Builders of indexing tables, feeders and small gantries need a closed-loop stepper motor that holds a load firmly at rest and reports lost steps to its drive. It replaces open-loop motors on machines that already have NEMA 34 mounts, keyed couplings and a three-phase drive. The drive's two cables are fixed: a four-core power cable of 6.5 mm and a six-core signal cable of 5.5 mm, both with plugs fitted. Machines run in workshops with dust and splashed water. The motor may hold at full current without a pause.

| Item | Target or limit |
|---|---|
| Holding torque | 7.8 N m at 3 A rms per phase |
| Supply | 310 V DC link, chopped |
| Full step | 1.2 degrees |
| Speed | up to 1,000 rpm; torque may fall with speed |
| Feedback | 1,000 pulses a turn, A and B with complements, 5 V |
| Mount | NEMA 34: M6 screws on a 69.6 mm square, 60 mm h7 pilot, flange within 86 mm square |
| Shaft | 14 mm h6, end 39 mm from the mounting face, 5 x 5 x 25 mm key |
| Shaft load | 220 N radial at mid-key, 60 N axial |
| Length behind the mounting face | 200 mm at most, without cables |
| Height, with cable exit | 110 mm at most |
| Mass | 6.5 kg at most |
| Surroundings | air to 40 °C, metal mount, IP54 |
| Pull on either cable | 80 N |
| Volume | 10,000 a year |
| Factory cost | 95 euros at most |

The designer's answer:

**Fitting the torque into 200 mm**

The mount fixes the diameter, so length must supply the torque. The drive has three phases, and 360 / (2 x 3 x 50) gives the 1.2 degree step, so the rotor gets 50 teeth. A frame 85 mm square leaves room for a 48 mm rotor, twelve wound poles and the iron behind them.

A hybrid rotor pairs toothed cores across an axial magnet. The simplest layout is one magnet between two 52 mm cores. That magnet, 42 mm outside and 20.2 mm inside, has 1,065 mm² of face, but would feed 42 stator teeth x 1.2 x 52 = 2,620 mm² of tooth face at each core. I split the rotor into four sets of 13 mm cores, so each magnet feeds 655 mm².

Four sets give 104 mm of core. The air gap must carry 7.8 / (2π x 0.024² x 0.104) = 21 kPa of shear, a normal figure for a hybrid. Three sets would need 28 kPa. A fifth would add 28.3 mm to a housing of 174.8 mm and break the length limit. So it is four, in a 120 mm stator stack.

Each pole carries 52 turns of 0.65 mm wire at 0.75 ohm, and four in series make 3 ohm a phase. At 3 A the loss is 3 x 3² x 3 = 81 W cold and about 114 W hot. I estimate 1.9 W/K to a metal mount, so the housing runs 60 K above the air: 100 °C on the hottest day. That picks a 125 °C encoder chip and C3 clearance in the bearings; the buyer must still confirm the fixed cables' rating.

The shaft is stainless 303. Ordinary steel would short the magnets' flux from core to core. At the keyed end, a ring of 8 mm outside and 5 mm inside fits between keyway and centre thread; alone it would carry the torque at 92 MPa. The 220 N bends the step at 20 MPa, or some 40 MPa with its notch, against a fatigue limit near 240 MPa, so 14 mm is enough.

**Keeping a 0.1 mm gap open**

The rotor turns in a 48.2 mm bore, with 0.1 mm all round. Both end bells centre in that bore by spigots of 48.18 mm. The rear one is turned in the same chucking as its bearing seat; the front bell's seat opens to the other side, so its second chucking must locate on the first cut.

The 220 N acts 37 mm ahead of the front bearing, and the bearings are 135.5 mm apart. The front one carries 220 x 172.5 / 135.5 = 280 N and the rear one 60 N. A 6203 is rated near 9.5 kN, so grease will end its life before load does. Taken as 20 mm thick throughout, the shaft bows about 6 µm between bearings. Spigot and seat play add up to 20 µm; bearing play, runout and magnetic pull must be summed against the gap before release.

The front bearing locates the rotor both ways, between a shoulder and a screwed cap. The rear 6202 slides under a 60 N wave washer, so heat and stack tolerance do not load the balls. The cores are stacked from the shaft's collar, and 3.1 mm is left behind the last one: 2.1 mm for their scatter and 1 mm to run clear of the bell.

Four M4 x 140 screws clamp bell, stack and bell, with 6 mm of thread in the rear bell. To hold 7.8 N m by friction at their 45 mm radius, each needs about 290 N of clamp at a coefficient of 0.15, which is little for an M4. The corners are cut back to 28.5 mm from the axis, which leaves 6.3 mm round each mounting screw's centre for head and key.

**What 10,000 a year and 95 euros allow**

Milling the bells from plate would avoid tooling, but each needs a deep hollow, ribs and ears. At this volume and price I die-cast bells and cover in A380 and machine only the bells, where bearings, stator, mount and screws fit. That asks for draft, 3 mm walls and 0.6 mm of stock on the joint faces. Stator and rotor sheets are stamped from 0.5 mm electrical steel and interlocked in the die, which stacks to length. Insulators, hood and cable guide are moulded in glass-filled PA6.

A closed encoder with its own bearings would be easy to fit, but adds price and length. I put a reflective reader on a board behind the rear bell, facing a 44 mm disc on the shaft's tail. At 225 lines an inch, 1,000 lines close on a track of 17.97 mm radius. It all fits under an 18 mm cover. Bearings, magnets, disc, reader, connectors and screws are bought.

**Getting power and signals out**

Taking both cables out through the encoder cover would lay chopped 310 V beside the reader. I put an outlet on top of the rear bell instead. The phase leads drop through their own notch to a winding board; the signal cores run down a cast duct behind earthed metal. The outlet adds 15 mm of height.

Two ribs in the hood press the jackets 1.5 mm onto two ribs of the guide. The guide hooks into the bell, so a pull does not reach the solder. The earth core goes to a steel plate on the bell's bare seat. Spring pins carry earth into the stack, and serrated screw heads carry it to front bell and cover.

**Order of assembly**

The stack is honed, lined, wound, wedged and varnished. The phase leads are soldered on, and the rear bell's open notch slides over them. The rotor is pressed together, ground and washed while unmagnetised, then magnetised. It takes its bearings and front bell and enters the stator between centres, because the magnets pull sideways. Encoder, cover and outlet follow. For service the hood is loosened first, because its rubber frame rests on the cover; four cover screws then open the encoder. The power cable is soldered inside, so replacing it means taking off the rear bell; I accept that to save a connector.

**Against the brief**

- Holding torque: to be tested. I estimate 8.2 N m, only 5 percent over. Magnets at 100 °C lose about a tenth of their flux, which could take all of that; if the hot sum falls short, they must be thicker.
- Supply: to be tested for insulation. Slots are lined and wedged with film.
- Step: met, 1.2 degrees.
- Speed: to be tested. At 1,000 rpm a phase has 2π x 833 x 0.023 = 120 ohm of reactance, about 91 V of back-EMF and 127 V to drive it. That caps torque at 3 x 91 x 127 / (120 x 105) = 2.8 N m before iron loss.
- Feedback: met, 1,000 lines, with A, B and their complements wired to the drive's RS-422 inputs.
- Mount and shaft: met, with an 85 mm flange, a 59.98 mm pilot and a 13.99 mm shaft. The bearing's 17 mm journal stands 2.5 mm proud of the mounting face, so a coupling has 36.5 mm to sit on.
- Shaft load: met, with 280 N on the front bearing; with the washer's preload the axial load is 120 N, small beside its static rating of about 4.7 kN.
- Length: met, 174.8 mm. Height: met, 100 mm.
- Mass: met, 5.48 kg.
- Air at 40 °C: missed by the winding's insulation, the rest to be tested. The encoder connector is rated to 105 °C, 5 K above the estimate. NBR seals are near their limit. PET slot film would be past its own: class 130 allows a winding 120 °C on average, and this one reaches about 125 °C. So liners and wedges are cut from PEN, which costs more; its class 155 allows 145 °C. But a rest position can put 4.2 A in one phase, doubling its loss and its 25 K over the housing: about 150 °C, a miss. Wire, film and insulators must go to class 180. There is no temperature sensor, so full current needs the metal mount. A housing at 100 °C burns a hand at a touch, so the warning label carries the hot-surface sign, and the manual must tell machine builders to mount the motor out of reach or behind a guard that lets air through.
- IP54: to be tested. There is no shaft lip seal, only a 0.5 mm gap in the cap and the bearing's own seals. The outlet's rubber frame is squeezed 0.35 mm, but only 0.2 mm at its rear edge, where the cover's draft falls away.
- Cable pull: to be tested. I estimate about 110 N when new; hot jackets creep, so the pull must be repeated after heat ageing.
- Volume: casting, stamping and moulding suit it; the hours for winding and grinding are still to be worked out.
- Cost: not costed, and must be before tooling is ordered. Cast bells, stamped sheets, the open encoder and the soldered power cable serve it.

design.py (build123d, millimetres) builds the pieces and their assembly, and ends with product, the parts list, where each made piece names the folder of its shop programs. Its other words: bodies: what moves as one, the first standing still; joins: how the copies of a body hold; joints: a tree, each at 0 in the pose drawn; cables: drawn only; order: each copy with the way it comes from, and how far; show: about six seconds of the product at work; in_place: wound, tied or threaded where it sits; yearly: how many are made in a year; spec: the ratings, loads, sizes and flows of such a product; drives: what moves each axis. Part 1 of 2:

FILE: design.py
"""Three-phase closed-loop stepper motor, 85 mm frame, 7.8 N m, with an optical encoder of 1000 pulses."""
import math
from functools import cache

from build123d import *


# Pieces on the motor's axis have it as their z: the mounting face lies at 0 and the shaft points to +z.

# Frame
FRAME = 85
HALF = FRAME / 2
RELIEF, EAR_R, ROOT_R = 28.5, 4, 5  # the corner reliefs that let a key reach the mounting screws
BELL, STACK, COVER = 18, 120, 18  # lengths
STACK_FRONT, STACK_REAR = -BELL, -BELL - STACK
BODY_REAR = STACK_REAR - BELL
TIE_AT, TIE_HOLE, TIE_LENGTH = (38.5, -24), 4.5, 140  # four in a pinwheel
NOTCH_WIDTH, NOTCH_DEPTH, NOTCH_LIP = 9.4, 4, 1.5  # for the screw heads at both ends
SPOT_D, SPOT_DEPTH = 7.5, 0.3  # bare seats for the tie screws' serrated heads
# A spring pin at each end clocks the bell and bites into the sheets' bare edges; the interlocks carry the earth on from sheet to sheet.
EARTH_PIN_AT, EARTH_PIN_PROUD, EARTH_PIN_HOLE_DEPTH = (38.5, -18), 4.5, 5
SPRING_PIN_D, SPRING_PIN_L, SPRING_PIN_WALL, SPRING_PIN_CHAMFER, SPRING_PIN_SLOT = 3, 10, 0.6, 0.6, 0.36  # ISO 8752

# Die castings
STOCK = 0.6  # left on faces that are machined
DRAFT_OUT, DRAFT_IN = 1.2, 2.5
WALL = 3
ROOM_R, ROOM_DEPTH, ROOM_CORNER = HALF - WALL, 15, 2.5  # for the coil heads
SPIGOT, SPIGOT_BACK = 1.5, 0.3  # enters the stator's bore; the cut runs on behind the joint face
RIBS, RIB_WIDTH, RIB_HEIGHT = 6, 3, 3
CAST_R, PIN_DRAFT = 1, 2  # inside corners and cored holes
TAP_CORE, TIE_CORE = 2.5, 3.3  # at the tips of the die's pins

# Mounting face: NEMA 34 hole square, with a 60 mm pilot
FLANGE, FLANGE_R, FLANGE_CHAMFER = 10, 6, 0.3
MOUNT_SQUARE, MOUNT_HOLE, MOUNT_CHAMFER, MOUNT_CORE = 69.6, 6.6, 0.5, 5.6
PILOT_D, PILOT_HEIGHT = 59.98, 2  # 60 h7
PILOT_RELIEF, PILOT_RELIEF_DEPTH = 1.5, 0.1  # the ring round its foot
DISH_D, DISH_SLOPE, DISH_FLOOR, DISH_R = 54, 1.5, 1, 1.5

# Bearings: bore, outside, width
# Both are sealed, with clearance C3: the tight journals and the hot stainless shaft take up all of a normal clearance.
FRONT_BEARING, REAR_BEARING = (17, 40, 12), (15, 35, 11)  # 6203 and 6202
CAP_THREAD, CAP_BORE, CAP_CHAMFER = 42, 18, 0.7
CAP_PITCH, CAP_LENGTH, CAP_NOSE, CAP_NOSE_D = 1, 5.5, 0.8, 39.4
CAP_RELIEFS = ((34, 0.5), (26, 1.5))  # diameter and depth: clear of the bearing's seal and of the circlip
SPANNER_CIRCLE, SPANNER_HOLE, SPANNER_SINK, SPANNER_DEPTH, SPANNER_ANGLE = 30, 3.5, 4, 3, 81
FRONT_BEARING_FACE = DISH_FLOOR - CAP_LENGTH
FRONT_SHOULDER = FRONT_BEARING_FACE - FRONT_BEARING[2]
SHOULDER_BORE = 34
RUNOUT_D, RUNOUT_WIDTH = 42.4, 1.6  # behind the cap's thread
RUNOUT_FRONT = FRONT_BEARING_FACE + CAP_NOSE
FRONT_SEAT, REAR_SEAT = 40.01, 35.02  # H7
REAR_HUB_D, POCKET_DEPTH, REAR_HOLE = 42, 15.5, 12
HUB_RIB_WIDTH = 5
SHIM = (34.8, 28, 0.3)  # outside, bore, thickness; 0.1 to 0.5 is chosen to suit the stack's length
WAVE = (34.6, 29, 0.4, 1.7)  # outside, bore, strip, working height; 3.8 high when free
POCKET_FLOOR = STACK_REAR - POCKET_DEPTH
REAR_BEARING_BACK = POCKET_FLOOR + SHIM[2] + WAVE[3]
REAR_SHOULDER = REAR_BEARING_BACK + REAR_BEARING[2]

# Stator: twelve poles with four and three teeth in turn
STATOR_SHEET = 0.5
STATOR_SHEETS = round(STACK / STATOR_SHEET)  # the die gauges the strip and stacks to length, within half a sheet, whatever count that takes
BORE = 48.2
POLES, FIRST_POLE = 12, 105
POLE_PITCH = 360 / POLES
POLE_TEETH = ((4, 6.9), (3, 7.2))  # count and pitch in degrees
POLE_WIDTH, SHOE, YOKE, SLOT_R, SHOE_R = 5.5, 27, 36.5, 0.5, 0.25  # shoe and yoke are measured along the pole
TOOTH, TOOTH_DEPTH = 1.2, 1.2
GROOVE_AT, GROOVE_DEPTH, GROOVE_R = 17, 0.5, 4
STATOR_DIMPLE_AT, DIMPLE_D, DIMPLE_HEIGHT = (38, 23), 2.5, 0.25  # interlocks

# Winding: 52 turns of 0.65 mm wire a pole, 3 ohm and 23 mH a phase
LINER, LINER_TIP = 0.25, 25.2  # the liners wrap the shoes down to that radius, and leave 3.7 open for a needle of 2
CUFF, CUFF_PLAY = 2.5, 0.05  # the liners stand so far out of the stack, into the insulators
WEDGE_FROM, WEDGE_R = 3.3, 1  # a wedge of the same film shuts each slot; its edges lie so far from the poles' middles
COIL_FROM, COIL_TO, COIL_BUILD = 27.6, 36.1, (2.8, 4.4)  # along the pole; thickness at both ends
SPOKE_HEIGHT, SPOKE_R = 3.5, 1
FENCE_OUT, FENCE_R, FENCE_HEIGHT = 38, 38.9, 8.5  # the insulator's outer wall: to its flats, to its corners
CHEEK, CHEEK_WIDTH, CHEEK_HEIGHT = 1.2, 7.6, 6.5  # its inner walls
PLASTIC_DRAFT = 1
PIN_CIRCLE, PIN_D, PIN_LENGTH, PIN_FOOT = 40, 1.2, 8, 3.3  # in the bell's four pockets, outside the needle's way
PIN_BOSS, PIN_BOSS_HEIGHT, PIN_SEAT = 3.6, 6.3, 1.3
START_PINS, STAR_PIN = {"W": 30, "V": 120, "U": 210}, 300  # degrees
PCB = 1.6
RING_IN, RING_OUT, RING_TOP, RING_SPAN, RING_CORNER, RING_EAR = 26, 38.2, 35.2, 204, 1.5, 2.5  # the winding board
PIN_HOLE, LEAD_HOLE = 1.3, 1.6
# The leads' bare ends stand up to 1.5 through the board, so each lies over the gap between two coils, outside the wires that cross there.
LEAD_SPOTS = {"W": (33, 90), "V": (34.5, 119), "U": (34.5, 180)}  # radius and degrees
CROSSOVERS = {"V": 28, "U": 29, "W": 30}  # radius of each phase's wire from coil to coil
FILM = (75.5, 53, 0.25)  # outside, bore, thickness

# Rotor: four sets of core, magnet and core; 50 teeth and three phases give 1.2 degrees a step
ROTOR_D, ROTOR_TEETH, ROTOR_BORE = 48, 50, 20
GAP_FLANK, GAP_R = 15, 0.7
SETS, CORE, ROTOR_SHEET = 4, 13, 0.5  # the die stacks each core to length, within half a sheet
MAGNET = (42, 20.2, 2)  # outside, bore, thickness
SPACER = (44, 20.2, 0.3)
ROTOR_DIMPLES, ROTOR_DIMPLE_CIRCLE = 5, 16
# A tab in the bore stands a quarter pitch off the teeth, so a core that is turned over stands half a pitch off the others.
TAB_WIDTH, TAB_HEIGHT, TAB_R = 3, 1.2, 0.25
ROTOR_CHAMFER = 0.3  # on the end sheets: it leads the rotor into the bore
CORE_SHEETS = round(CORE / ROTOR_SHEET)
SET_PITCH = 2 * CORE + MAGNET[2] + SPACER[2]
# The cores are stacked from the shaft's collar; their seat runs on behind the last one, as room for the scatter of their lengths.
ROTOR_END_GAP = 1  # from each end of that seat to the bell's spigot
ROTOR_FRONT, ROTOR_REAR = STACK_FRONT - SPIGOT - ROTOR_END_GAP, STACK_REAR + SPIGOT + ROTOR_END_GAP

# Shaft
SHAFT_END, SHAFT_D, SHAFT_STEP = 39, 13.99, 2.5  # 14 h6
SHAFT_TAIL = -171
FRONT_JOURNAL, REAR_JOURNAL = FRONT_BEARING[0] + 0.01, REAR_BEARING[0] + 0.01  # m5
COLLAR_D, LEAD_D, TAIL_D = 24, 19.6, 7.99
KNURL_D = ROTOR_BORE + 0.03  # over the knurl's crests, which are ground to this size
TAB_WAY, TAB_WAY_DEPTH = TAB_WIDTH + 0.04, TAB_HEIGHT + 0.2  # the groove for the cores' tabs
SHAFT_CHAMFER, END_CHAMFER, STEP_R = 0.5, 1, 0.5
CLIP_GROOVE, CLIP_SLOT = 16.2, 1.1  # DIN 471 17 x 1
KEY, KEY_LENGTH, KEY_ANGLE = 5, 25, 115  # DIN 6885
KEYWAY, KEYWAY_DEPTH = 4.97, 3  # 5 P9
END_THREAD, END_THREAD_DEPTH, END_DRILL, END_DRILL_DEPTH, END_SINK = 5, 12.5, 4.2, 17, 6  # DIN 332 D M5
TAIL_CENTRE = 3
FLAT_DEPTH, FLAT_LENGTH = 0.5, 6
SLEEVE_FROM, SLEEVE_TO, SLEEVE_WALL = 12, 38, 0.3

# Encoder
RIM_OUT, RIM_WALL, BOSS_HEIGHT, BOSS_D = 39.4, 1.8, 2.5, 7  # on the rear bell
BOARD_R, BOARD_TOP, BOARD_BORE = 30.5, 28.6, 14
BOARD_SCREW_CIRCLE, BOARD_SCREW_ANGLES, BOARD_HOLE = 26, (30, 150, 270), 3.2
READER, READER_TRACK, READER_ANGLE, READER_GAP = (4, 4, 1.05), 17.97, 180, 1.5  # 1000 lines at 225 to the inch
SOCKET, SOCKET_AT, CONTACTS, CONTACT_PITCH = (10.8, 4.2, 4.3), 25.2, 6, 1.25  # JST GH
PLUG = (8.8, 5.7, 3.1)
DISC_D, DISC_T = 44, 0.3
HUB_BORE, HUB_D, HUB_LENGTH, HUB_CHAMFER = 8, 16, 7.2, 0.3
HUB_FLANGE, HUB_FLANGE_T, HUB_PILOT, HUB_PILOT_LENGTH, SET_SCREW_AT = 21, 1.5, 11.96, 1.3, 4.4
BOARD_SEAT = BODY_REAR - BOSS_HEIGHT
DISC_BACK = BOARD_SEAT - PCB - READER[2] - READER_GAP - DISC_T
GASKET, GASKET_FITTED = 1, 0.8
GASKET_BORE = 79.8  # clear of the rim's root
STOP_R, STOP_ANGLE = 1.8, 52  # ribs in the cover that land on the rim and limit the gasket's squeeze
COVER_POCKET = 17  # its hollow runs so far on toward each screw
COVER_MOUTH, COVER_EDGE = BODY_REAR - GASKET_FITTED, 1.5
COVER_FLOOR, COVER_SCREW = 2.5, 20

# Cable outlet: its pieces have x along the motor and z = 0 on the motor's top
OUTLET_X = STACK_REAR - BELL / 2
HOOD_LENGTH, HOOD_WIDTH, HOOD_TOP_WIDTH, HOOD_HEIGHT = 34, 35, 26, 15
HOOD_KNEE, HOOD_CHAMFER = 6.5, 2
HOOD_WALL, HOOD_R = 1.8, 0.5
HOOD_SCREWS, POCKET_WIDTH, POCKET_WALL, M3_CLEAR = (16.5, 23), 6.4, 1.3, 3.4
PAD, PAD_FITTED, PAD_R = 1.6, 1.25, 0.5  # the rubber frame under the hood's rim
BEAD_SQUEEZE = 0.2  # its beads fill the stack's grooves and butt so far into the rear bell
PLATE_REAR, PLATE_FRONT, PLATE_WIDTH, PLATE_T, PLATE_R = -12.5, 14.5, 30.8, 3, 1.5
PLATE_SCREWS, PLATE_SCREW, PLATE_TAP, PLATE_BOSS = 23, 8, 8, 2.7
OPENING, OPENING_END = 15, 3.5  # the plate's slot, open to the rear
WIRE_NOTCH, WIRE_NOTCH_FROM = 8.5, 34  # for the phase leads alone, on the motor cable's side
# The encoder's cores run down a duct of their own in the rear bell, behind earthed metal, and never enter the winding's room.
DUCT_SIDES, DUCT_FRONT, DUCT_SLOPE, DUCT_WALL = (1.2, 7.4), 3, 32, 1.5
FILM_NOTCH, FILM_NOTCH_AT = (13, 10, 2), (sum(DUCT_SIDES) / 2, 39.5)  # round that duct
SEAL_WIDTH, SEAL_TOP, SEAL_SPLIT, SEAL_LIP, SEAL_PROUD = 18.5, 11.5, 6, 1, 1  # parted through both cables
SEAL_SQUEEZE, SEAL_GRIP = 0.4, 0.2  # all round the seal, and all round each cable
CABLE_APART, MOTOR_CABLE, ENCODER_CABLE = 7.5, 6.5, 5.5
# Two ribs in the hood press both jackets on two ribs of the cable guide.
CLAMP_REAR, CLAMP_WIDTH, CLAMP_GAP, CLAMP_FOOT, CLAMP_SQUEEZE = -14, 2.25, 1.5, 5.5, 1.5
JACKET_SPARE = 3.5  # the jackets run on so far past the ribs
CLAMP_RIBS = [CLAMP_REAR + CLAMP_WIDTH / 2 + k * (CLAMP_WIDTH + CLAMP_GAP) for k in (0, 1)]
CLAMP_FRONT = CLAMP_RIBS[-1] + CLAMP_WIDTH / 2
JACKET_END = CLAMP_FRONT + JACKET_SPARE
GUIDE_FLOOR, GUIDE_SIDE, GUIDE_LUG, GUIDE_PLAY, PARTITION = 2, 1, 2.5, 0.1, 1.4
EARTH_SCREW, TAG_ANGLE = (7, -3.8), 60  # on the plate, over the wire notch
TAG_T, TAG_BEND, TAG_EYE_AT, TAG_RISE = 0.3, 4.5, 6, 45  # the earth tag
LOCK_WASHER = (6.2, 3.1, 0.8)  # DIN 127 B M3, pressed flat
POWER_CORE, SIGNAL_CORE, COIL_WIRE = 1.8, 1, 0.7  # over their insulation
MOTOR_PLUG_AT, ENCODER_PLUG_AT = (-135, 100), (-135, 68)
MOTOR_PLUG_D, ENCODER_PLUG_T = 24.6, 15

# Labels: length along the motor, height, middle; the rating label is left blank
LABEL_T, LABEL_R = 0.1, 1
RATING_LABEL, WARNING_LABEL = (30, 49, -67), (15, 25, -25.6)
SIGN_R, SIGN_BORDER, SIGN_PRINT = 7.5, 1, 0.03  # the warning triangle: to its corners, its border, and how far the print stands proud

QUARTERS = (0, 90, 180, 270)
ON_FACE = (Align.CENTER, Align.CENTER, Align.MIN)
UNDER_FACE = (Align.CENTER, Align.CENTER, Align.MAX)


def turned(point, degrees):
    """A point turned about the axis; a corner radius behind its x and y is kept."""
    c, s = math.cos(math.radians(degrees)), math.sin(math.radians(degrees))
    return (point[0] * c - point[1] * s, point[0] * s + point[1] * c, *point[2:])


def polar(radius, degrees):
    return turned((radius, 0), degrees)


def outline(corners):
    """A face through corners (x, y) or (x, y, radius)."""
    clockwise = sum(a[0] * b[1] - a[1] * b[0] for a, b in zip(corners, [*corners[1:], corners[0]])) < 0
    with BuildSketch() as shape:
        Polygon(*[c[:2] for c in (corners[::-1] if clockwise else corners)], align=None)
        for radius in {c[2] for c in corners if len(c) > 2}:
            spots = [c[:2] for c in corners if c[2:] == (radius,)]
            fillet([v for v in shape.vertices() if any(math.dist((v.X, v.Y), p) < 1e-4 for p in spots)], radius)
    return shape.face()


def mirrored(side):
    """One side's corners, and those of the other."""
    return [*side, *[(-c[0], *c[1:]) for c in side[::-1]]]


def section(corners):
    """Half a section (radius, z), to be revolved about z."""
    return Plane.XZ * outline(corners)


def at_height(z, face):
    return Pos(0, 0, z) * face


def drafted(face, start, end, degrees):
    """A face extruded from z = start to z = end, narrowing by its draft."""
    solid = Solid.extrude_taper(face, (0, 0, abs(end - start)), degrees)
    return (solid if end > start else solid.mirror(Plane.XY)).translate((0, 0, start))


def lean(height, degrees):
    return height * math.tan(math.radians(degrees))


TIES = [turned(TIE_AT, a) for a in QUARTERS]
STATOR_DIMPLES = [turned(STATOR_DIMPLE_AT, a) for a in QUARTERS]
POLE_ANGLES = [FIRST_POLE + k * POLE_PITCH for k in range(POLES)]
BOARD_SCREWS = [polar(BOARD_SCREW_CIRCLE, a) for a in BOARD_SCREW_ANGLES]
PINS = [polar(PIN_CIRCLE, a) for a in (*START_PINS.values(), STAR_PIN)]
LEAD_PADS = {phase: polar(*spot) for phase, spot in LEAD_SPOTS.items()}
HOOD_HOLES = [(i * HOOD_SCREWS[0] / 2, j * HOOD_SCREWS[1] / 2) for i in (-1, 1) for j in (-1, 1)]
PLATE_HOLES = [(0, j * PLATE_SCREWS / 2) for j in (-1, 1)]
CABLES = [(side * CABLE_APART / 2, PLATE_T + d / 2, d) for side, d in ((-1, MOTOR_CABLE), (1, ENCODER_CABLE))]  # across, up, diameter
SOCKET_ON_BOARD = (-CABLES[1][0], SOCKET_AT)  # under the duct
BODY_CORNERS = [turned(c, a) for a in QUARTERS for c in ((HALF, RELIEF, EAR_R), (RELIEF, RELIEF, ROOT_R), (RELIEF, HALF, EAR_R))]


def room_outline(toward_screw=0, stops=False):
    """The hollow of bells and cover: round, with a pocket in each ear that has no screw."""
    corner = (ROOM_R, -toward_screw, ROOM_CORNER) if toward_screw else (ROOM_R, 0)
    with BuildSketch() as hollow:
        Circle(ROOM_R)
        for a in QUARTERS:
            add(outline([turned(c, a) for c in ((0, -toward_screw), corner, (ROOM_R, RELIEF - WALL, ROOM_CORNER), (0, RELIEF - WALL))]))
        fillet([v for v in hollow.vertices() if abs(math.hypot(v.X, v.Y) - ROOM_R) < 1e-3 and min(abs(v.X), abs(v.Y)) > 1], 1)
        if stops:
            with PolarLocations(ROOM_R, 4, STOP_ANGLE):
                Circle(STOP_R, mode=Mode.SUBTRACT)
            fillet([v for v in hollow.vertices(Select.LAST) if abs(math.hypot(v.X, v.Y) - ROOM_R) < 1e-3], 2 * CAST_R)
    return hollow.face()


def room(mouth, floor, toward_screw=0, stops=False):
    hollow = drafted(room_outline(toward_screw, stops), mouth, floor, DRAFT_IN)
    return hollow.fillet(CAST_R, hollow.faces().sort_by(Axis.Z)[0 if floor < mouth else -1].edges())


def core_pin(tip_d, tip, root):
    """A tapered pin of the die, from its tip to its root along z."""
    with BuildPart() as pin:
        revolve(section([(0, tip), (tip_d / 2, tip), (tip_d / 2 + lean(abs(root - tip), PIN_DRAFT), root), (0, root)]), Axis.Z)
    return pin.part


def rear_stud(inner, outer, root=CAST_R):
    """Half the section of a rim or boss on the rear bell's back, with its machining stock."""
    top, slope = -BELL - BOSS_HEIGHT - STOCK, lean(BOSS_HEIGHT + STOCK, DRAFT_IN)
    inside = [(inner + slope, top), (inner, -BELL, CAST_R), (inner - 1, -BELL), (inner - 1, 1 - BELL)] if inner else [(0, top), (0, 1 - BELL)]
    return section([(outer + 1, 1 - BELL), (outer + 1, -BELL), (outer, -BELL, root), (outer - slope, top), *inside])


def notch_outline():
    """Room for a screw head in the first ear, with a rounded mouth to the side."""
    x, y, half, lip = *TIE_AT, NOTCH_WIDTH / 2, NOTCH_LIP
    with BuildSketch() as notch:
        with Locations((x, y)):
            Circle(half)
            Rectangle(2 * half, 2 * half, align=(Align.MIN, Align.CENTER))
        with Locations((HALF + half / 2 - lip / 2, y)):
            Rectangle(half + lip, 2 * (half + lip))
        with Locations((HALF - lip, y - half - lip), (HALF - lip, y + half + lip)):
            Circle(lip, mode=Mode.SUBTRACT)
    return notch.faces()[0]


def in_notch(point):
    return any(math.dist((point.X, point.Y), p) < NOTCH_WIDTH / 2 + 2 * NOTCH_LIP for p in TIES)


# ---- End bells and cover


@cache
def front_casting():
    joint, floor, tip = STACK_FRONT - STOCK, STACK_FRONT + ROOM_DEPTH - STOCK, STACK_FRONT - SPIGOT - STOCK
    hub, seat, dish = BORE / 2 + STOCK, FRONT_BEARING[1] / 2 - STOCK / 2, DISH_D / 2
    flank = [(RIB_WIDTH, floor + 1), (RIB_WIDTH, floor), (RIB_WIDTH / 2, floor, CAST_R), (RIB_WIDTH / 2 - lean(RIB_HEIGHT, 2 * DRAFT_IN), floor - RIB_HEIGHT, CAST_R)]
    rib = Plane.YZ.offset(hub - 1) * outline(mirrored(flank))
    notch = drafted(notch_outline(), STOCK, SPOT_DEPTH - NOTCH_DEPTH, DRAFT_IN)
    with BuildPart() as casting:
        with BuildSketch(Plane.XY.offset(-FLANGE)):
            RectangleRounded(FRAME, FRAME, FLANGE_R)
        extrude(amount=FLANGE + STOCK, taper=DRAFT_OUT)
        add(drafted(outline(BODY_CORNERS), -FLANGE, joint, DRAFT_OUT))
        with BuildSketch(Plane.XY.offset(STOCK)):
            Circle(PILOT_D / 2 + STOCK)
        extrude(amount=PILOT_HEIGHT - STOCK, taper=DRAFT_IN)
        add(room(joint, floor), mode=Mode.SUBTRACT)
        revolve(section([(0, tip), (hub, tip), (hub + lean(floor - tip, DRAFT_IN), floor, 1.5), (hub + 4, floor), (hub + 4, floor + 1), (0, floor + 1)]), Axis.Z)
        extrude([Rot(0, 0, 360 * k / RIBS) * rib for k in range(RIBS)], amount=ROOM_R - hub + 2)
        revolve(section([(0, PILOT_HEIGHT + 1), (dish + 1, PILOT_HEIGHT + 1), (dish + 1, PILOT_HEIGHT), (dish, PILOT_HEIGHT, DISH_R), (dish - DISH_SLOPE, DISH_FLOOR, DISH_R), (seat, DISH_FLOOR),
                         (seat - lean(DISH_FLOOR - FRONT_SHOULDER, DRAFT_IN), FRONT_SHOULDER + STOCK, 1), (SHOULDER_BORE / 2 - STOCK / 2, FRONT_SHOULDER + STOCK),
                         (SHOULDER_BORE / 2 - STOCK, tip), (0, tip)]), Axis.Z, mode=Mode.SUBTRACT)
        with PolarLocations(0, 4):
            add(notch.fillet(CAST_R / 2, notch.faces().sort_by(Axis.Z)[0].edges()), mode=Mode.SUBTRACT)
        with Locations(*TIES):
            add(core_pin(TIE_CORE, SPOT_DEPTH - NOTCH_DEPTH, joint), mode=Mode.SUBTRACT)
        with Locations((0, 0, -FLANGE)), GridLocations(MOUNT_SQUARE, MOUNT_SQUARE, 2, 2):
            Cone(MOUNT_CORE / 2 - lean(FLANGE, DRAFT_IN) / 2, MOUNT_CORE / 2 + lean(FLANGE, DRAFT_IN) / 2, FLANGE + STOCK, align=ON_FACE, mode=Mode.SUBTRACT)
    return casting.part


def joint_face_cut(way):
    """What is turned off a bell's inner end, about its joint face; way is +1 where the stator lies toward +z."""
    spigot = BORE / 2 - 0.01
    return section([(r, way * z) for r, z in ((FRAME, 0), (FRAME, 5), (0, 5), (0, SPIGOT), (spigot - 0.3, SPIGOT), (spigot, SPIGOT - 0.3),
                                              (spigot, -SPIGOT_BACK), (SHOE, -SPIGOT_BACK), (SHOE, 0))])


def make_front_bell():
    pilot, seat, runout = PILOT_D / 2, FRONT_SEAT / 2, RUNOUT_FRONT - RUNOUT_WIDTH
    with BuildPart() as bell:
        add(front_casting())
        revolve(at_height(STACK_FRONT, joint_face_cut(-1)), Axis.Z, mode=Mode.SUBTRACT)
        revolve(section([(FRAME, 0), (FRAME, PILOT_HEIGHT), (pilot - 0.3, PILOT_HEIGHT), (pilot, PILOT_HEIGHT - 0.3), (pilot, -PILOT_RELIEF_DEPTH), (pilot + PILOT_RELIEF, 0)]), Axis.Z, mode=Mode.SUBTRACT)
        revolve(section([(0, DISH_FLOOR), (CAP_THREAD / 2, DISH_FLOOR), (CAP_THREAD / 2, RUNOUT_FRONT), (RUNOUT_D / 2, RUNOUT_FRONT), (RUNOUT_D / 2, runout),
                         (seat + 0.3, runout), (seat, runout - 0.3), (seat, FRONT_SHOULDER), (SHOULDER_BORE / 2, FRONT_SHOULDER), (SHOULDER_BORE / 2, -2 * BELL), (0, -2 * BELL)]), Axis.Z, mode=Mode.SUBTRACT)
        for wanted in (False, True):  # the mounting face's rim, then its notches
            rim = bell.faces().filter_by(Plane.XY).filter_by_position(Axis.Z, -0.01, 0.01)[0].outer_wire()
            chamfer([e for e in rim.edges() if in_notch(e @ 0.5) == wanted], FLANGE_CHAMFER)
        with GridLocations(MOUNT_SQUARE, MOUNT_SQUARE, 2, 2):
            CounterSinkHole(MOUNT_HOLE / 2, MOUNT_HOLE / 2 + MOUNT_CHAMFER, FLANGE, 90)
        with Locations(*TIES):
            CounterBoreHole(TIE_HOLE / 2, SPOT_D / 2, NOTCH_DEPTH)
        with Locations((*EARTH_PIN_AT, STACK_FRONT)):
            Cylinder(SPRING_PIN_D / 2, EARTH_PIN_HOLE_DEPTH, align=ON_FACE, mode=Mode.SUBTRACT)
    return bell.part


def wire_notch():
    """The phase leads' way up through the rear bell's top wall."""
    return drafted(outline([(-WIRE_NOTCH, WIRE_NOTCH_FROM), (0, WIRE_NOTCH_FROM), (0, HALF + 4), (-WIRE_NOTCH, HALF + 4)]), STOCK, -ROOM_DEPTH, DRAFT_IN)


def duct(wall=0):
    """The encoder cores' way, a ramp from the outlet's seat down through the rear face; with wall, the metal round it."""
    front, rear = DUCT_FRONT - BELL / 2, -BELL - BOSS_HEIGHT - 2 * STOCK
    sides = []
    for z in (front + 2, rear):
        spread, floor = wall + lean(front - z, DRAFT_IN), HALF - lean(front - z, DUCT_SLOPE) - wall / math.cos(math.radians(DUCT_SLOPE))
        left, right = DUCT_SIDES[0] - spread, DUCT_SIDES[1] + spread
        sides.append(at_height(z, outline([(left, floor, CAST_R + wall), (right, floor, CAST_R + wall), (right, HALF + 6), (left, HALF + 6)])))
    with BuildPart() as way:
        loft(sides, ruled=True)
    return way.part


@cache
def rear_casting():
    """The joint face lies at z = 0."""
    floor, tip, seat = -ROOM_DEPTH, SPIGOT + STOCK, REAR_SEAT / 2 - STOCK / 2
    slope = lean(tip - floor, DRAFT_IN)
    hub = REAR_HUB_D / 2 + slope
    with BuildPart() as casting:
        add(drafted(outline(BODY_CORNERS), STOCK, -BELL, DRAFT_OUT))
        with Locations((0, HALF - 1)):  # the outlet's seat
            add(drafted(Face.make_rect(HOOD_WIDTH + 1, 2 * (1 + STOCK)), STOCK, -BELL, DRAFT_OUT))
        add(room(STOCK, floor) - duct(DUCT_WALL), mode=Mode.SUBTRACT)
        add(wire_notch(), mode=Mode.SUBTRACT)
        with Locations((-PLATE_SCREWS / 2, ROOM_R + 0.2, floor)):  # more thread for the plate's screw over the ear's pocket
            Cone(PLATE_BOSS + lean(STOCK - floor, DRAFT_IN) / 2, PLATE_BOSS - lean(STOCK - floor, DRAFT_IN) / 2, STOCK - floor, align=ON_FACE)
        with BuildSketch(mode=Mode.PRIVATE) as foot:  # the hub; the tips of its ribs are turned to fit six of the stator's poles
            Circle(hub)
            with PolarLocations(BORE / 2 + STOCK + slope, RIBS, FIRST_POLE):
                RectangleRounded(BORE / 4, HUB_RIB_WIDTH + 2 * slope, 1.2, align=(Align.MAX, Align.CENTER))
            fillet([v for v in foot.vertices() if abs(math.hypot(v.X, v.Y) - hub) < 1e-3 and abs(v.Y) > 1e-3], 1.5 * CAST_R)
        add(drafted(foot.face(), floor, tip, DRAFT_IN))
        fillet([e for e in casting.edges().filter_by_position(Axis.Z, floor - 0.01, floor + 0.01) if math.hypot(*tuple(e @ 0.5)[:2]) < SHOE], CAST_R)
        revolve(section([(0, tip), (seat, tip), (seat - slope, floor, CAST_R), (REAR_HOLE / 2 + 0.2, floor), (REAR_HOLE / 2, -BELL), (0, -BELL)]), Axis.Z, mode=Mode.SUBTRACT)
        revolve(rear_stud(RIM_OUT - RIM_WALL, RIM_OUT, CAST_R / 2), Axis.Z)  # centres and carries the cover
        boss = revolve(rear_stud(0, BOSS_D / 2), Axis.Z, mode=Mode.PRIVATE)
        with Locations(*BOARD_SCREWS):
            add(boss)
        with Locations(*TIES):
            add([core_pin(TAP_CORE, -BELL / 2, root) for root in (STOCK, -BELL)], mode=Mode.SUBTRACT)
        add(duct(), mode=Mode.SUBTRACT)
    return casting.part


def make_rear_bell():
    seat = REAR_SEAT / 2
    with BuildPart() as bell:
        add(rear_casting())
        revolve(joint_face_cut(1), Axis.Z, mode=Mode.SUBTRACT)
        revolve(section([(0, SPIGOT), (seat + 0.5, SPIGOT), (seat, SPIGOT - 0.5), (seat, -POCKET_DEPTH), (0, -POCKET_DEPTH)]), Axis.Z, mode=Mode.SUBTRACT)
        split(bisect_by=Plane.XY.offset(-BELL - BOSS_HEIGHT))
        split(bisect_by=Plane.XZ.offset(-HALF))
        with Locations(*TIES):
            Hole(4 / 2)  # M4, for a tie screw from one end and a cover screw from the other
        with Locations((0, 0, -ROOM_DEPTH + 1)), Locations(*BOARD_SCREWS):
            Cylinder(3 / 2, BELL, align=UNDER_FACE, mode=Mode.SUBTRACT)  # M3
        with Locations(*[Location((y, HALF, -BELL / 2 + x), (-90, 0, 0)) for x, y in PLATE_HOLES]):
            Cylinder(3 / 2, PLATE_TAP, align=UNDER_FACE, mode=Mode.SUBTRACT)  # M3
        with Locations(EARTH_PIN_AT):
            Cylinder(SPRING_PIN_D / 2, EARTH_PIN_HOLE_DEPTH, align=UNDER_FACE, mode=Mode.SUBTRACT)
    return bell.part


def make_encoder_cover():
    """The mouth lies at z = 0."""
    x, y, half = *TIE_AT, NOTCH_WIDTH / 2
    step = [(x - half, y + half, half), (HALF + 2, y + half), (HALF + 2, -RELIEF - 6), (x - half, -RELIEF - 6)]
    with BuildPart() as cover:
        add(drafted(outline(BODY_CORNERS), 0, -COVER, DRAFT_OUT))
        fillet(cover.faces().sort_by(Axis.Z)[0].edges(), COVER_EDGE)
        add(room(0, COVER_FLOOR - COVER, COVER_POCKET, stops=True), mode=Mode.SUBTRACT)
        add(drafted(room_outline(COVER_POCKET), 0, GASKET_FITTED - BOSS_HEIGHT, DRAFT_IN), mode=Mode.SUBTRACT)
        with PolarLocations(0, 4):
            add(drafted(outline(step), -COVER, NOTCH_DEPTH - COVER, DRAFT_IN), mode=Mode.SUBTRACT)
        with Locations(*TIES):
            add(core_pin(TIE_HOLE, NOTCH_DEPTH - COVER, 0), mode=Mode.SUBTRACT)
    return cover.part


def make_bearing_cap():
    """The outer face lies at z = 0."""
    rim, back, nose = CAP_THREAD / 2, -CAP_LENGTH, CAP_NOSE - CAP_LENGTH
    (wide, shallow), (narrow, deep) = CAP_RELIEFS
    with BuildPart() as cap:
        revolve(section([(CAP_BORE / 2 + 0.2, 0), (rim - CAP_CHAMFER, 0), (rim, -CAP_CHAMFER), (rim, nose + 0.6), (rim - 0.6, nose), (CAP_NOSE_D / 2, nose), (CAP_NOSE_D / 2, back),
                         (wide / 2, back), (wide / 2, back + shallow), (narrow / 2, back + shallow), (narrow / 2, back + deep), (CAP_BORE / 2, back + deep), (CAP_BORE / 2, -0.2)]), Axis.Z)
        with PolarLocations(SPANNER_CIRCLE / 2, 2):
            CounterSinkHole(SPANNER_HOLE / 2, SPANNER_SINK / 2, SPANNER_DEPTH, 90)
    return cap.part


def make_cover_gasket():
    with BuildPart() as gasket:
        with BuildSketch():
            add(outline(BODY_CORNERS))
            Circle(GASKET_BORE / 2, mode=Mode.SUBTRACT)
            with Locations(*TIES):
                Circle(TIE_HOLE / 2, mode=Mode.SUBTRACT)
        extrude(amount=GASKET)
    return gasket.part


# ---- Stator


def shoe_angle(pole):
    """From the middle of a pole to the flank of its shoe."""
    teeth, pitch = POLE_TEETH[pole % 2]
    return (teeth - 1) * pitch / 2 + math.degrees(TOOTH / BORE)


def slot_corners(k):
    """The winding slot behind pole k, open into the bore."""
    sides = []
    for pole, way in ((k, 1), (k + 1, -1)):
        tip = way * shoe_angle(pole)
        side = [polar(BORE / 2 - 1, tip), (SHOE, lean(SHOE, tip), SHOE_R), (SHOE, way * POLE_WIDTH / 2, SLOT_R), (YOKE, way * POLE_WIDTH / 2, SLOT_R)]
        sides.append([turned(c, FIRST_POLE + pole * POLE_PITCH) for c in side])
    vertex = (*polar(YOKE / math.cos(math.radians(POLE_PITCH / 2)), FIRST_POLE + (k + 0.5) * POLE_PITCH), SLOT_R)
    return [*sides[0], vertex, *sides[1][::-1]]


def stator_gaps():
    """The gaps between the teeth of all poles: angle and width."""
    for k, angle in enumerate(POLE_ANGLES):
        teeth, pitch = POLE_TEETH[k % 2]
        for n in range(teeth - 1):
            yield angle + (n - (teeth - 2) / 2) * pitch, math.radians(pitch) * BORE / 2 - TOOTH


GROOVE_CENTRES = [turned((HALF + GROOVE_R - GROOVE_DEPTH, side * GROOVE_AT), a) for a in QUARTERS for side in (-1, 1)]


@cache
def stator_outline():
    with BuildSketch() as sheet:
        add(outline(BODY_CORNERS))
        with Locations(*GROOVE_CENTRES):
            Circle(GROOVE_R, mode=Mode.SUBTRACT)
        with Locations(*TIES):
            Circle(TIE_HOLE / 2, mode=Mode.SUBTRACT)
        with Locations(EARTH_PIN_AT):
            Circle(SPRING_PIN_D / 2, mode=Mode.SUBTRACT)
        Circle(BORE / 2, mode=Mode.SUBTRACT)
        add([outline(slot_corners(k)) for k in range(POLES)], mode=Mode.SUBTRACT)
        for angle, width in stator_gaps():
            with Locations(polar(BORE / 2 - 1, angle)):
                SlotOverall(2 * (TOOTH_DEPTH + 1), width, rotation=angle, mode=Mode.SUBTRACT)
    return sheet.face()


def lamination(face, thickness, dimples, end):
    """A sheet whose half-sheared pegs lock it to the next; the end sheet of a stack has holes in their place."""
    with BuildPart() as sheet:
        extrude(face, amount=thickness, dir=(0, 0, 1))
        with Locations(*dimples):
            Cylinder(DIMPLE_D / 2, thickness if end else DIMPLE_HEIGHT, align=ON_FACE, mode=Mode.SUBTRACT)
        if not end:
            with Locations((0, 0, thickness)), Locations(*dimples):
                Cylinder(DIMPLE_D / 2, DIMPLE_HEIGHT, align=ON_FACE)
    return sheet.part


def make_stator_lamination():
    return lamination(stator_outline(), STATOR_SHEET, STATOR_DIMPLES, end=False)


def make_stator_end_lamination():
    return lamination(stator_outline(), STATOR_SHEET, STATOR_DIMPLES, end=True)


def liner_corners(inset):
    """The liner's line in a slot that lies about +x, so far inside the iron; the wide shoe is on the side of -y."""
    radius, half, sides = SLOT_R - inset, POLE_PITCH / 2, []
    for tip in (shoe_angle(0), shoe_angle(1)):
        corner = (SHOE + inset, lean(SHOE + inset, tip) + inset / math.cos(math.radians(tip)), SHOE_R + inset)
        side = (turned((LINER_TIP, inset), tip), corner, (SHOE + inset, POLE_WIDTH / 2 + inset, radius), (YOKE - inset, POLE_WIDTH / 2 + inset, radius))
        sides.append([turned(c, -half) for c in side])
    return [*sides[0], ((YOKE - inset) / math.cos(math.radians(half)), 0, radius), *[(c[0], -c[1], *c[2:]) for c in sides[1][::-1]]]


def make_slot_liner():
    with BuildPart() as liner:
        extrude(outline(liner_corners(0) + liner_corners(LINER)[::-1]), amount=STACK / 2 + CUFF, both=True)
    return liner.part


def wedge_corners(inset):
    """The wedge's line, so far under its outer face; it lies on the liner behind both shoes."""
    back, half = SHOE + 2 * LINER - inset, POLE_PITCH / 2
    x, y = turned((back, WEDGE_FROM), -half)
    return [(x, y), (back / math.cos(math.radians(half)), 0, WEDGE_R + LINER - inset), (x, -y)]


def make_slot_wedge():
    with BuildPart() as wedge:
        extrude(outline(wedge_corners(0) + wedge_corners(LINER)[::-1]), amount=STACK / 2 + CUFF, both=True)
    return wedge.part


def behind(point):
    """A board or insulator that faces the rear has its x the other way round."""
    return (-point[0], point[1])


def make_end_insulator():
    """It covers the stack's end at z = 0 and points away from it; the liners' cuffs stand in its windows."""
    width, cheek, fence = POLE_WIDTH - 2 * CUFF_PLAY, SHOE - CUFF_PLAY - CHEEK / 2, YOKE + CUFF_PLAY
    first_pin, straight = 180 - STAR_PIN, CUFF + 0.3
    with BuildPart() as insulator:
        with BuildSketch():
            RegularPolygon(FENCE_OUT, POLES, major_radius=False)
        extrude(amount=FENCE_HEIGHT, taper=PLASTIC_DRAFT)
        Cone(FENCE_R, FENCE_R - lean(FENCE_HEIGHT, PLASTIC_DRAFT), FENCE_HEIGHT, align=ON_FACE, mode=Mode.INTERSECT)
        with BuildSketch(Plane.XY.offset(FENCE_HEIGHT)):  # gaps for the wires' way to the pins
            with PolarLocations(FENCE_OUT, len(PINS), first_pin):
                Rectangle(2 * PIN_BOSS, PIN_BOSS + 1)
        extrude(amount=PIN_BOSS_HEIGHT - FENCE_HEIGHT, mode=Mode.SUBTRACT)
        with BuildSketch():
            with PolarLocations(PIN_CIRCLE - PIN_BOSS / 2, len(PINS), first_pin):
                SlotCenterToCenter(PIN_BOSS, PIN_BOSS)
        extrude(amount=PIN_BOSS_HEIGHT, taper=PLASTIC_DRAFT)
        with BuildSketch():
            window = RegularPolygon(fence, POLES, major_radius=False)
        extrude(amount=straight, mode=Mode.SUBTRACT)
        extrude(at_height(straight, window), amount=FENCE_HEIGHT, taper=-PLASTIC_DRAFT, mode=Mode.SUBTRACT)
        with BuildSketch():
            with PolarLocations(cheek, POLES, FIRST_POLE):
                Rectangle(CHEEK, CHEEK_WIDTH)
                Rectangle(COIL_FROM - cheek, width, align=(Align.MIN, Align.CENTER))  # keeps the turns clear of the wedges' way
        extrude(amount=CHEEK_HEIGHT, taper=PLASTIC_DRAFT)
        spoke = Plane.YZ.offset(cheek) * outline(mirrored([(width / 2, 0), (width / 2, SPOKE_HEIGHT, SPOKE_R)]))
        extrude([Rot(0, 0, a) * spoke for a in POLE_ANGLES], amount=fence - cheek + CHEEK / 2)
        with Locations(*[(*behind(p), PIN_FOOT) for p in PINS]):
            Cylinder(PIN_SEAT / 2, PIN_BOSS_HEIGHT - PIN_FOOT, align=ON_FACE, mode=Mode.SUBTRACT)
    return insulator.part


def make_coil():
    """Wound round a pole that lies along +x; it is thicker toward the yoke, as the slot is wider."""
    width, length = POLE_WIDTH + 2 * LINER, STACK + 2 * SPOKE_HEIGHT
    thin, thick = COIL_BUILD
    with BuildPart() as coil:
        with BuildSketch(Plane.YZ.offset(COIL_FROM)):
            RectangleRounded(width + 2 * thin, length + 2 * thin, SPOKE_R + thin)
        extrude(amount=COIL_TO - COIL_FROM, taper=-math.degrees(math.atan((thick - thin) / (COIL_TO - COIL_FROM))))
        with BuildSketch(Plane.YZ):
            RectangleRounded(width, length, SPOKE_R)
        extrude(amount=HALF, mode=Mode.SUBTRACT)
    return coil.part


def make_terminal_pin():
    with BuildPart() as pin:
        Cylinder(PIN_D / 2, PIN_LENGTH, align=ON_FACE)
        chamfer(pin.edges().filter_by(GeomType.CIRCLE), 0.15)
    return pin.part


def make_winding_board():
    """Half a ring, with an ear for each phase's pin."""
    middle, pins = 180 - START_PINS["V"], [behind(polar(PIN_CIRCLE, a)) for a in START_PINS.values()]
    with BuildPart() as board:
        with BuildSketch() as flat:
            Circle(RING_OUT)
            Circle(RING_IN, mode=Mode.SUBTRACT)
            add(outline([(0, 0), *(polar(FRAME, middle + a) for a in (RING_SPAN / 2, 180, -RING_SPAN / 2))]), mode=Mode.SUBTRACT)
            fillet(flat.vertices().sort_by(Axis((0, 0, 0), (*polar(1, middle), 0)))[:4], RING_CORNER)
            with Locations((0, RING_TOP)):  # the leads come down over this edge
                Rectangle(FRAME, RING_OUT, align=(Align.CENTER, Align.MIN), mode=Mode.SUBTRACT)
            for x, y in pins:
                SlotCenterPoint((0.95 * x, 0.95 * y), (x, y), 2 * RING_EAR)
            fillet([v for v in flat.vertices() if abs(math.hypot(v.X, v.Y) - RING_OUT) < 1e-3 and any(math.dist((v.X, v.Y), p) < 1.5 * RING_EAR for p in pins)], RING_CORNER / 2)
            with Locations(*pins):
                Circle(PIN_HOLE / 2, mode=Mode.SUBTRACT)
            with Locations(*map(behind, LEAD_PADS.values())):
                Circle(LEAD_HOLE / 2, mode=Mode.SUBTRACT)
        extrude(amount=PCB)
    return board.part


def make_insulating_film():
    with BuildPart() as film:
        with BuildSketch():
            Circle(FILM[0] / 2)
            Circle(FILM[1] / 2, mode=Mode.SUBTRACT)
            with Locations(FILM_NOTCH_AT):
                RectangleRounded(*FILM_NOTCH, mode=Mode.SUBTRACT)
        extrude(amount=FILM[2])
    return film.part


# ---- Rotor

ROTOR_PITCH = 360 / ROTOR_TEETH
ROTOR_DIMPLE_SPOTS = [polar(ROTOR_DIMPLE_CIRCLE, 360 * k / ROTOR_DIMPLES) for k in range(ROTOR_DIMPLES)]


def rotor_gap_corners(beyond):
    """The gap between two teeth, about +x, drawn so far beyond their tips."""
    x, y = polar(ROTOR_D / 2, ROTOR_PITCH / 2 - math.degrees(TOOTH / ROTOR_D))
    mouth = y + lean(beyond, GAP_FLANK)
    return [(x + beyond, -mouth), (x + beyond, mouth), (x - y / lean(1, GAP_FLANK), 0, GAP_R)]


GAP_ANGLES = [(k + 1 / 4) * ROTOR_PITCH for k in range(ROTOR_TEETH)]


@cache
def rotor_bore_outline():
    """The tab stands on +x."""
    with BuildSketch() as bore:
        Circle(ROTOR_BORE / 2)
        with Locations((ROTOR_BORE / 2, 0)):
            RectangleRounded(2 * TAB_HEIGHT, TAB_WIDTH, TAB_R, mode=Mode.SUBTRACT)
    return bore.face()


@cache
def rotor_outline():
    with BuildSketch() as sheet:
        Circle(ROTOR_D / 2)
        add(rotor_bore_outline(), mode=Mode.SUBTRACT)
        with PolarLocations(0, ROTOR_TEETH, GAP_ANGLES[0]):
            add(outline(rotor_gap_corners(0.5)), mode=Mode.SUBTRACT)
    return sheet.face()


def make_rotor_lamination():
    return lamination(rotor_outline(), ROTOR_SHEET, ROTOR_DIMPLE_SPOTS, end=False)


def make_rotor_end_lamination():
    tip = ROTOR_D / 2 - ROTOR_CHAMFER
    with BuildPart() as sheet:
        add(lamination(rotor_outline(), ROTOR_SHEET, ROTOR_DIMPLE_SPOTS, end=True))
        revolve(section([(tip, ROTOR_SHEET), (tip + ROTOR_SHEET, ROTOR_SHEET), (tip + ROTOR_SHEET, 0)]), Axis.Z, mode=Mode.SUBTRACT)
    return sheet.part


def ring(outside, bore, thickness):
    with BuildPart() as flat_ring:
        with BuildSketch():
            Circle(outside / 2)
            Circle(bore / 2, mode=Mode.SUBTRACT)
        extrude(amount=thickness)
    return flat_ring.part


def make_rotor_magnet():
    return ring(*MAGNET)


def make_rotor_spacer():
    return ring(*SPACER)


def shaft_steps():
    """The shaft's turned line from its front end to its tail: (radius, z), and the radius of a rounded corner."""
    c, out, front, rear, tail = SHAFT_CHAMFER, SHAFT_D / 2, FRONT_JOURNAL / 2, REAR_JOURNAL / 2, TAIL_D / 2
    journal_end = REAR_BEARING_BACK - 1
    return [(out - END_CHAMFER, SHAFT_END), (out, SHAFT_END - END_CHAMFER), (out, SHAFT_STEP, STEP_R), (front - c, SHAFT_STEP), (front, SHAFT_STEP - c), (front, FRONT_SHOULDER),
            (COLLAR_D / 2 - c, FRONT_SHOULDER), (COLLAR_D / 2, FRONT_SHOULDER - c), (COLLAR_D / 2, ROTOR_FRONT), (KNURL_D / 2, ROTOR_FRONT),
            (KNURL_D / 2, ROTOR_REAR - 1), (LEAD_D / 2, ROTOR_REAR - 2), (LEAD_D / 2, REAR_SHOULDER), (rear, REAR_SHOULDER), (rear, journal_end + c),
            (rear - c, journal_end), (tail, journal_end), (tail, SHAFT_TAIL + c), (tail - c, SHAFT_TAIL)]


def key_outline(width):
    """Seen along +x: round at the inner end, square at the shaft's end."""
    start = SHAFT_END - KEY_LENGTH
    with BuildSketch() as shape:
        with Locations((0, start + KEY / 2)):
            Circle(width / 2)
            Rectangle(width, KEY_LENGTH - KEY / 2, align=(Align.CENTER, Align.MIN))
    return Plane.YZ.offset(SHAFT_D / 2 - KEYWAY_DEPTH) * shape.face()


def make_shaft():
    drill, bottom, thread = END_DRILL / 2, SHAFT_END - END_DRILL_DEPTH, END_THREAD / 2
    with BuildPart() as shaft:
        revolve(section([(END_SINK / 2, SHAFT_END), *shaft_steps(), (TAIL_CENTRE / 2, SHAFT_TAIL), (0, SHAFT_TAIL + lean(TAIL_CENTRE / 2, 60)),
                         (0, bottom - lean(drill, 20)), (drill, bottom), (drill, SHAFT_END - END_THREAD_DEPTH), (thread, SHAFT_END - END_THREAD_DEPTH),
                         (thread, SHAFT_END - lean(END_SINK / 2 - thread, 60))]), Axis.Z)
        with BuildSketch(Plane.XY.offset(FRONT_BEARING_FACE)):
            Circle(FRONT_JOURNAL)
            Circle(CLIP_GROOVE / 2, mode=Mode.SUBTRACT)
        extrude(amount=CLIP_SLOT, mode=Mode.SUBTRACT)
        extrude(key_outline(KEYWAY), amount=KEY, mode=Mode.SUBTRACT)
        with BuildSketch(Plane.YZ.offset(ROTOR_BORE / 2 - TAB_WAY_DEPTH)):
            SlotCenterPoint((0, (ROTOR_FRONT + REAR_SHOULDER) / 2), (0, ROTOR_FRONT), TAB_WAY)
        extrude(amount=COLLAR_D, mode=Mode.SUBTRACT)
        with Locations((TAIL_D / 2 - FLAT_DEPTH, 0, SHAFT_TAIL)):  # for the disc hub's set screw
            Box(TAIL_D, TAIL_D, FLAT_LENGTH, align=(Align.MIN, Align.CENTER, Align.MIN), mode=Mode.SUBTRACT)
    return shaft.part


def make_key():
    with BuildPart() as key:
        extrude(key_outline(KEY), amount=KEY)
        chamfer(key.faces().sort_by(Axis.X)[-1].edges(), 0.25)
    return key.part


def make_shaft_sleeve():
    """Shrunk over shaft and key, to keep the key in until the motor is fitted."""
    top = SHAFT_D / 2 - KEYWAY_DEPTH + KEY
    reach = math.degrees(math.atan2(KEY / 2, top) + math.acos(SHAFT_D / 2 / math.hypot(top, KEY / 2)))
    with BuildPart() as sleeve:
        with BuildSketch(Plane.XY.offset(SLEEVE_FROM)) as band:
            with BuildLine():
                ThreePointArc(polar(SHAFT_D / 2, reach), (-SHAFT_D / 2, 0), polar(SHAFT_D / 2, -reach))
                Polyline(polar(SHAFT_D / 2, -reach), (top, -KEY / 2), (top, KEY / 2), polar(SHAFT_D / 2, reach))
            hollow = make_face()
            offset(amount=SLEEVE_WALL)
            add(hollow, mode=Mode.SUBTRACT)
        extrude(amount=SLEEVE_TO - SLEEVE_FROM)
    return sleeve.part


def raceway(bore, outside, width, play):
    """The line between a bearing's rings, which hold each other along the axis."""
    land, depth, middle = bore / 2 + 0.16 * (outside - bore) + play, 0.05 * (outside - bore), width / 2  # balls and cage are left out
    return [(land, middle - 2 * depth), (land - depth, middle - depth), (land - depth, middle + depth), (land, middle + 2 * depth)]


def inner_ring(bore, outside, width):
    track = raceway(bore, outside, width, 0)
    with BuildPart() as race:
        revolve(section([(bore / 2, width), (bore / 2, 0), (track[0][0], 0), *track, (track[0][0], width)]), Axis.Z)
    return race.part


def outer_ring(bore, outside, width):
    """With its seals, which lie 0.3 under the faces."""
    track, rim = raceway(bore, outside, width, 0.03), outside / 2 - 0.16 * (outside - bore)
    with BuildPart() as race:
        revolve(section([(track[0][0], 0.3), (rim, 0.3), (rim, 0), (outside / 2, 0), (outside / 2, width), (rim, width), (rim, width - 0.3), (track[0][0], width - 0.3), *track[::-1]]), Axis.Z)
    return race.part


def make_front_inner_ring():
    return inner_ring(*FRONT_BEARING)


def make_front_outer_ring():
    return outer_ring(*FRONT_BEARING)


def make_rear_inner_ring():
    return inner_ring(*REAR_BEARING)


def make_rear_outer_ring():
    return outer_ring(*REAR_BEARING)

def make_bearing_shim():
    return ring(*SHIM)


def make_wave_washer():
    outside, bore, strip, height = WAVE
    wave = (height - strip) / 2
    rims = [Edge.make_spline([(*polar(d / 2, a), wave + wave * math.cos(math.radians(3 * a))) for a in range(0, 360, 10)], periodic=True) for d in (bore, outside)]
    with BuildPart() as washer:
        extrude(Face.make_surface_from_curves(*rims), amount=strip, dir=(0, 0, 1))
    return washer.part


def make_shaft_circlip():
    thickness, lug, back, hole, wide, gap = 1, 3.8, 2.3, 1.7, 3.4, 3.3  # DIN 471 17 x 1
    inner, across = CLIP_GROOVE / 2, gap / 2 + wide / 2
    with BuildPart() as clip:
        with BuildSketch() as flat:
            with Locations((0, 0.2 * back)):
                Circle(inner + 0.8 * back)
            with Locations((-across, -0.6 * inner), (across, -0.6 * inner)):
                Rectangle(wide, inner + lug, align=(Align.CENTER, Align.MAX))
            Circle(inner + lug, mode=Mode.INTERSECT)
            Circle(inner, mode=Mode.SUBTRACT)
            Rectangle(gap, inner + 2 * lug, align=(Align.CENTER, Align.MAX), mode=Mode.SUBTRACT)
            fillet(flat.vertices(), 0.15 * back)
            down = math.sqrt((inner + lug - hole) ** 2 - across**2)
            with Locations((-across, -down), (across, -down)):
                Circle(hole / 2, mode=Mode.SUBTRACT)
        extrude(amount=thickness)
    return clip.part


# ---- Encoder


def make_encoder_board():
    with BuildPart() as board:
        with BuildSketch():
            Circle(BOARD_R)
            with Locations((0, BOARD_TOP)):
                Rectangle(FRAME, BOARD_R, align=(Align.CENTER, Align.MIN), mode=Mode.SUBTRACT)
            Circle(BOARD_BORE / 2, mode=Mode.SUBTRACT)
            with Locations(*BOARD_SCREWS):
                Circle(BOARD_HOLE / 2, mode=Mode.SUBTRACT)
        extrude(amount=PCB)
    return board.part


def make_optical_reader():
    with BuildPart() as reader:
        Box(*READER, align=ON_FACE)
    return reader.part


def make_encoder_socket():
    """Its mouth looks along +y; the slot keys the plug."""
    with BuildPart() as socket:
        Box(*SOCKET, align=ON_FACE)
        with Locations((0, 0.9 - SOCKET[1] / 2, 0.6)):
            Box(PLUG[0] + 0.04, SOCKET[1], PLUG[2] + 0.04, align=(Align.CENTER, Align.MIN, Align.MIN), mode=Mode.SUBTRACT)
            Box(3.04, SOCKET[1], SOCKET[2], align=(Align.CENTER, Align.MIN, Align.MIN), mode=Mode.SUBTRACT)
    return socket.part


def make_socket_plug():
    with BuildPart() as plug:
        with Locations((0, 0.9 - SOCKET[1] / 2, 0.62)):
            Box(*PLUG, align=(Align.CENTER, Align.MIN, Align.MIN))
            Box(3, PLUG[1], SOCKET[2] - 0.4, align=(Align.CENTER, Align.MIN, Align.MIN))
            with Locations(Location((0, PLUG[1], PLUG[2] / 2), (-90, 0, 0))), GridLocations(CONTACT_PITCH, 0, CONTACTS, 1):
                Box(SIGNAL_CORE + 0.05, SIGNAL_CORE + 0.4, 2, align=UNDER_FACE, mode=Mode.SUBTRACT)
    return plug.part


def make_code_disc():
    return ring(DISC_D, HUB_PILOT + 0.04, DISC_T)


def make_disc_hub():
    """The disc lies on the flange at z = 0."""
    bore, c = HUB_BORE / 2, HUB_CHAMFER
    with BuildPart() as hub:
        revolve(section([(bore + c, HUB_PILOT_LENGTH), (HUB_PILOT / 2 - c, HUB_PILOT_LENGTH), (HUB_PILOT / 2, HUB_PILOT_LENGTH - c), (HUB_PILOT / 2, 0), (HUB_FLANGE / 2, 0),
                         (HUB_FLANGE / 2, -HUB_FLANGE_T), (HUB_D / 2, -HUB_FLANGE_T), (HUB_D / 2, -HUB_LENGTH), (bore, -HUB_LENGTH), (bore, HUB_PILOT_LENGTH - c)]), Axis.Z)
        with Locations(Location((0, 0, -SET_SCREW_AT), (0, 90, 0))):
            Cylinder(3 / 2, HUB_D, align=ON_FACE, mode=Mode.SUBTRACT)  # M3
    return hub.part


# ---- Cable outlet


def hood_block(inset):
    """The hood's outer shape, or its hollow so far inside."""
    def profile(half, knee, top):
        foot = [(half + lean(PAD_FITTED + 5, PLASTIC_DRAFT), -5), (half - lean(knee - PAD_FITTED, PLASTIC_DRAFT), knee), (top, HOOD_HEIGHT)]
        with BuildSketch() as shape:
            add(outline(mirrored(foot)))
            if inset:
                offset(amount=-inset, kind=Kind.INTERSECTION)
        return shape.face()

    with BuildPart() as block:
        extrude(Plane.YZ * profile(HOOD_WIDTH / 2, HOOD_KNEE, HOOD_TOP_WIDTH / 2), amount=HOOD_LENGTH, both=True)
        extrude(Plane.XZ * profile(HOOD_LENGTH / 2, HOOD_HEIGHT - HOOD_CHAMFER, HOOD_LENGTH / 2 - HOOD_CHAMFER), amount=HOOD_WIDTH, both=True, mode=Mode.INTERSECT)
        split(bisect_by=Plane.XY.offset(PAD_FITTED))
    return block.part


def hood_pockets(z, width):
    """Round each of the four screws, open to the side; they widen upward from z."""
    with BuildPart() as pockets:
        with BuildSketch(Plane.XY.offset(z)):
            with Locations(*[(x, y + math.copysign(width / 2, y)) for x, y in HOOD_HOLES]):
                SlotCenterToCenter(width, width, rotation=90)
        extrude(amount=HOOD_HEIGHT, taper=-PLASTIC_DRAFT)
    return pockets.part


def cable_ways(drop=0, grip=0):
    """The room of both cables, so much lower and so much tighter all round."""
    with BuildPart() as ways:
        with BuildSketch(Plane.YZ):
            for across, up, d in CABLES:
                with Locations((across, up - drop)):
                    Circle(d / 2 - grip)
        extrude(amount=-HOOD_LENGTH)
    return ways.part


def clamp_ribs():
    with BuildPart() as ribs:
        with BuildSketch(Plane.XY.offset(CLAMP_FOOT)):
            with Locations(*[(x, 0) for x in CLAMP_RIBS]):
                Rectangle(CLAMP_WIDTH, HOOD_SCREWS[1] - POCKET_WALL)
        extrude(amount=HOOD_HEIGHT - CLAMP_FOOT, taper=-PLASTIC_DRAFT / 2)
        add(cable_ways(drop=CLAMP_SQUEEZE), mode=Mode.SUBTRACT)
    return ribs.part


def seal_outline(width, top, foot=0):
    return outline(mirrored([(width / 2, foot), (width / 2 - lean(top, 3), top, 3)]))


def seal_notch():
    with BuildPart() as notch:
        extrude(Plane.YZ.offset(-HOOD_LENGTH / 2 - 2) * seal_outline(SEAL_WIDTH, SEAL_TOP), amount=HOOD_WALL + 2 + SEAL_LIP / 2)
    return notch.part


def make_outlet_hood():
    hollow = hood_block(HOOD_WALL).solid()
    with BuildPart() as hood:
        add(hood_block(0))
        add(hollow.fillet(HOOD_R, [e for e in hollow.edges() if e.center().Z > PAD_FITTED + 0.1]), mode=Mode.SUBTRACT)
        add(hood_pockets(PLATE_T, POCKET_WIDTH + 2 * POCKET_WALL))  # they stand on the plate
        add(clamp_ribs())
        add(hood_block(0), mode=Mode.INTERSECT)
        add(hood_pockets(HOOD_KNEE, POCKET_WIDTH), mode=Mode.SUBTRACT)
        add(seal_notch(), mode=Mode.SUBTRACT)
        with Locations(*HOOD_HOLES):
            Cylinder(M3_CLEAR / 2, HOOD_KNEE, align=ON_FACE, mode=Mode.SUBTRACT)
    return hood.part


def seal_half(upper):
    """The rubber that fills the hood's notch, over or under the cables."""
    inside = Plane.YZ.offset(HOOD_WALL - HOOD_LENGTH / 2)
    with BuildPart() as half:
        extrude(inside * seal_outline(SEAL_WIDTH + 2 * SEAL_SQUEEZE, SEAL_TOP + SEAL_SQUEEZE, -SEAL_SQUEEZE), amount=-HOOD_WALL - SEAL_PROUD)
        if upper:
            extrude(inside * seal_outline(SEAL_WIDTH + 3 * SEAL_LIP, SEAL_TOP + SEAL_SQUEEZE), amount=SEAL_LIP)
        add(cable_ways(grip=SEAL_GRIP), mode=Mode.SUBTRACT)
        split(bisect_by=Plane.XY.offset(SEAL_SPLIT + (-1 if upper else 1) * SEAL_SQUEEZE / 2), keep=Keep.TOP if upper else Keep.BOTTOM)
    return half.part


def make_cable_seal():
    return seal_half(upper=True)


def make_outlet_gasket():
    """A frame under the hood's rim, in one with the lower half of the cables' seal."""
    with BuildPart() as gasket:
        with BuildSketch(Plane.YZ.offset(BELL / 2 - BEAD_SQUEEZE)):
            with Locations(*[(side * GROOVE_AT, GROOVE_R - GROOVE_DEPTH) for side in (-1, 1)]):
                Circle(GROOVE_R)
        extrude(amount=HOOD_LENGTH / 2)
        with BuildSketch() as frame:
            RectangleRounded(HOOD_LENGTH, HOOD_WIDTH, PAD_R)
            RectangleRounded(HOOD_LENGTH - 2 * HOOD_WALL, HOOD_WIDTH - 2 * HOOD_WALL, PAD_R, mode=Mode.SUBTRACT)
        extrude(amount=-PAD, mode=Mode.INTERSECT)
        extrude(frame.sketch, amount=PAD)
        add(seal_half(upper=False))
    return gasket.part
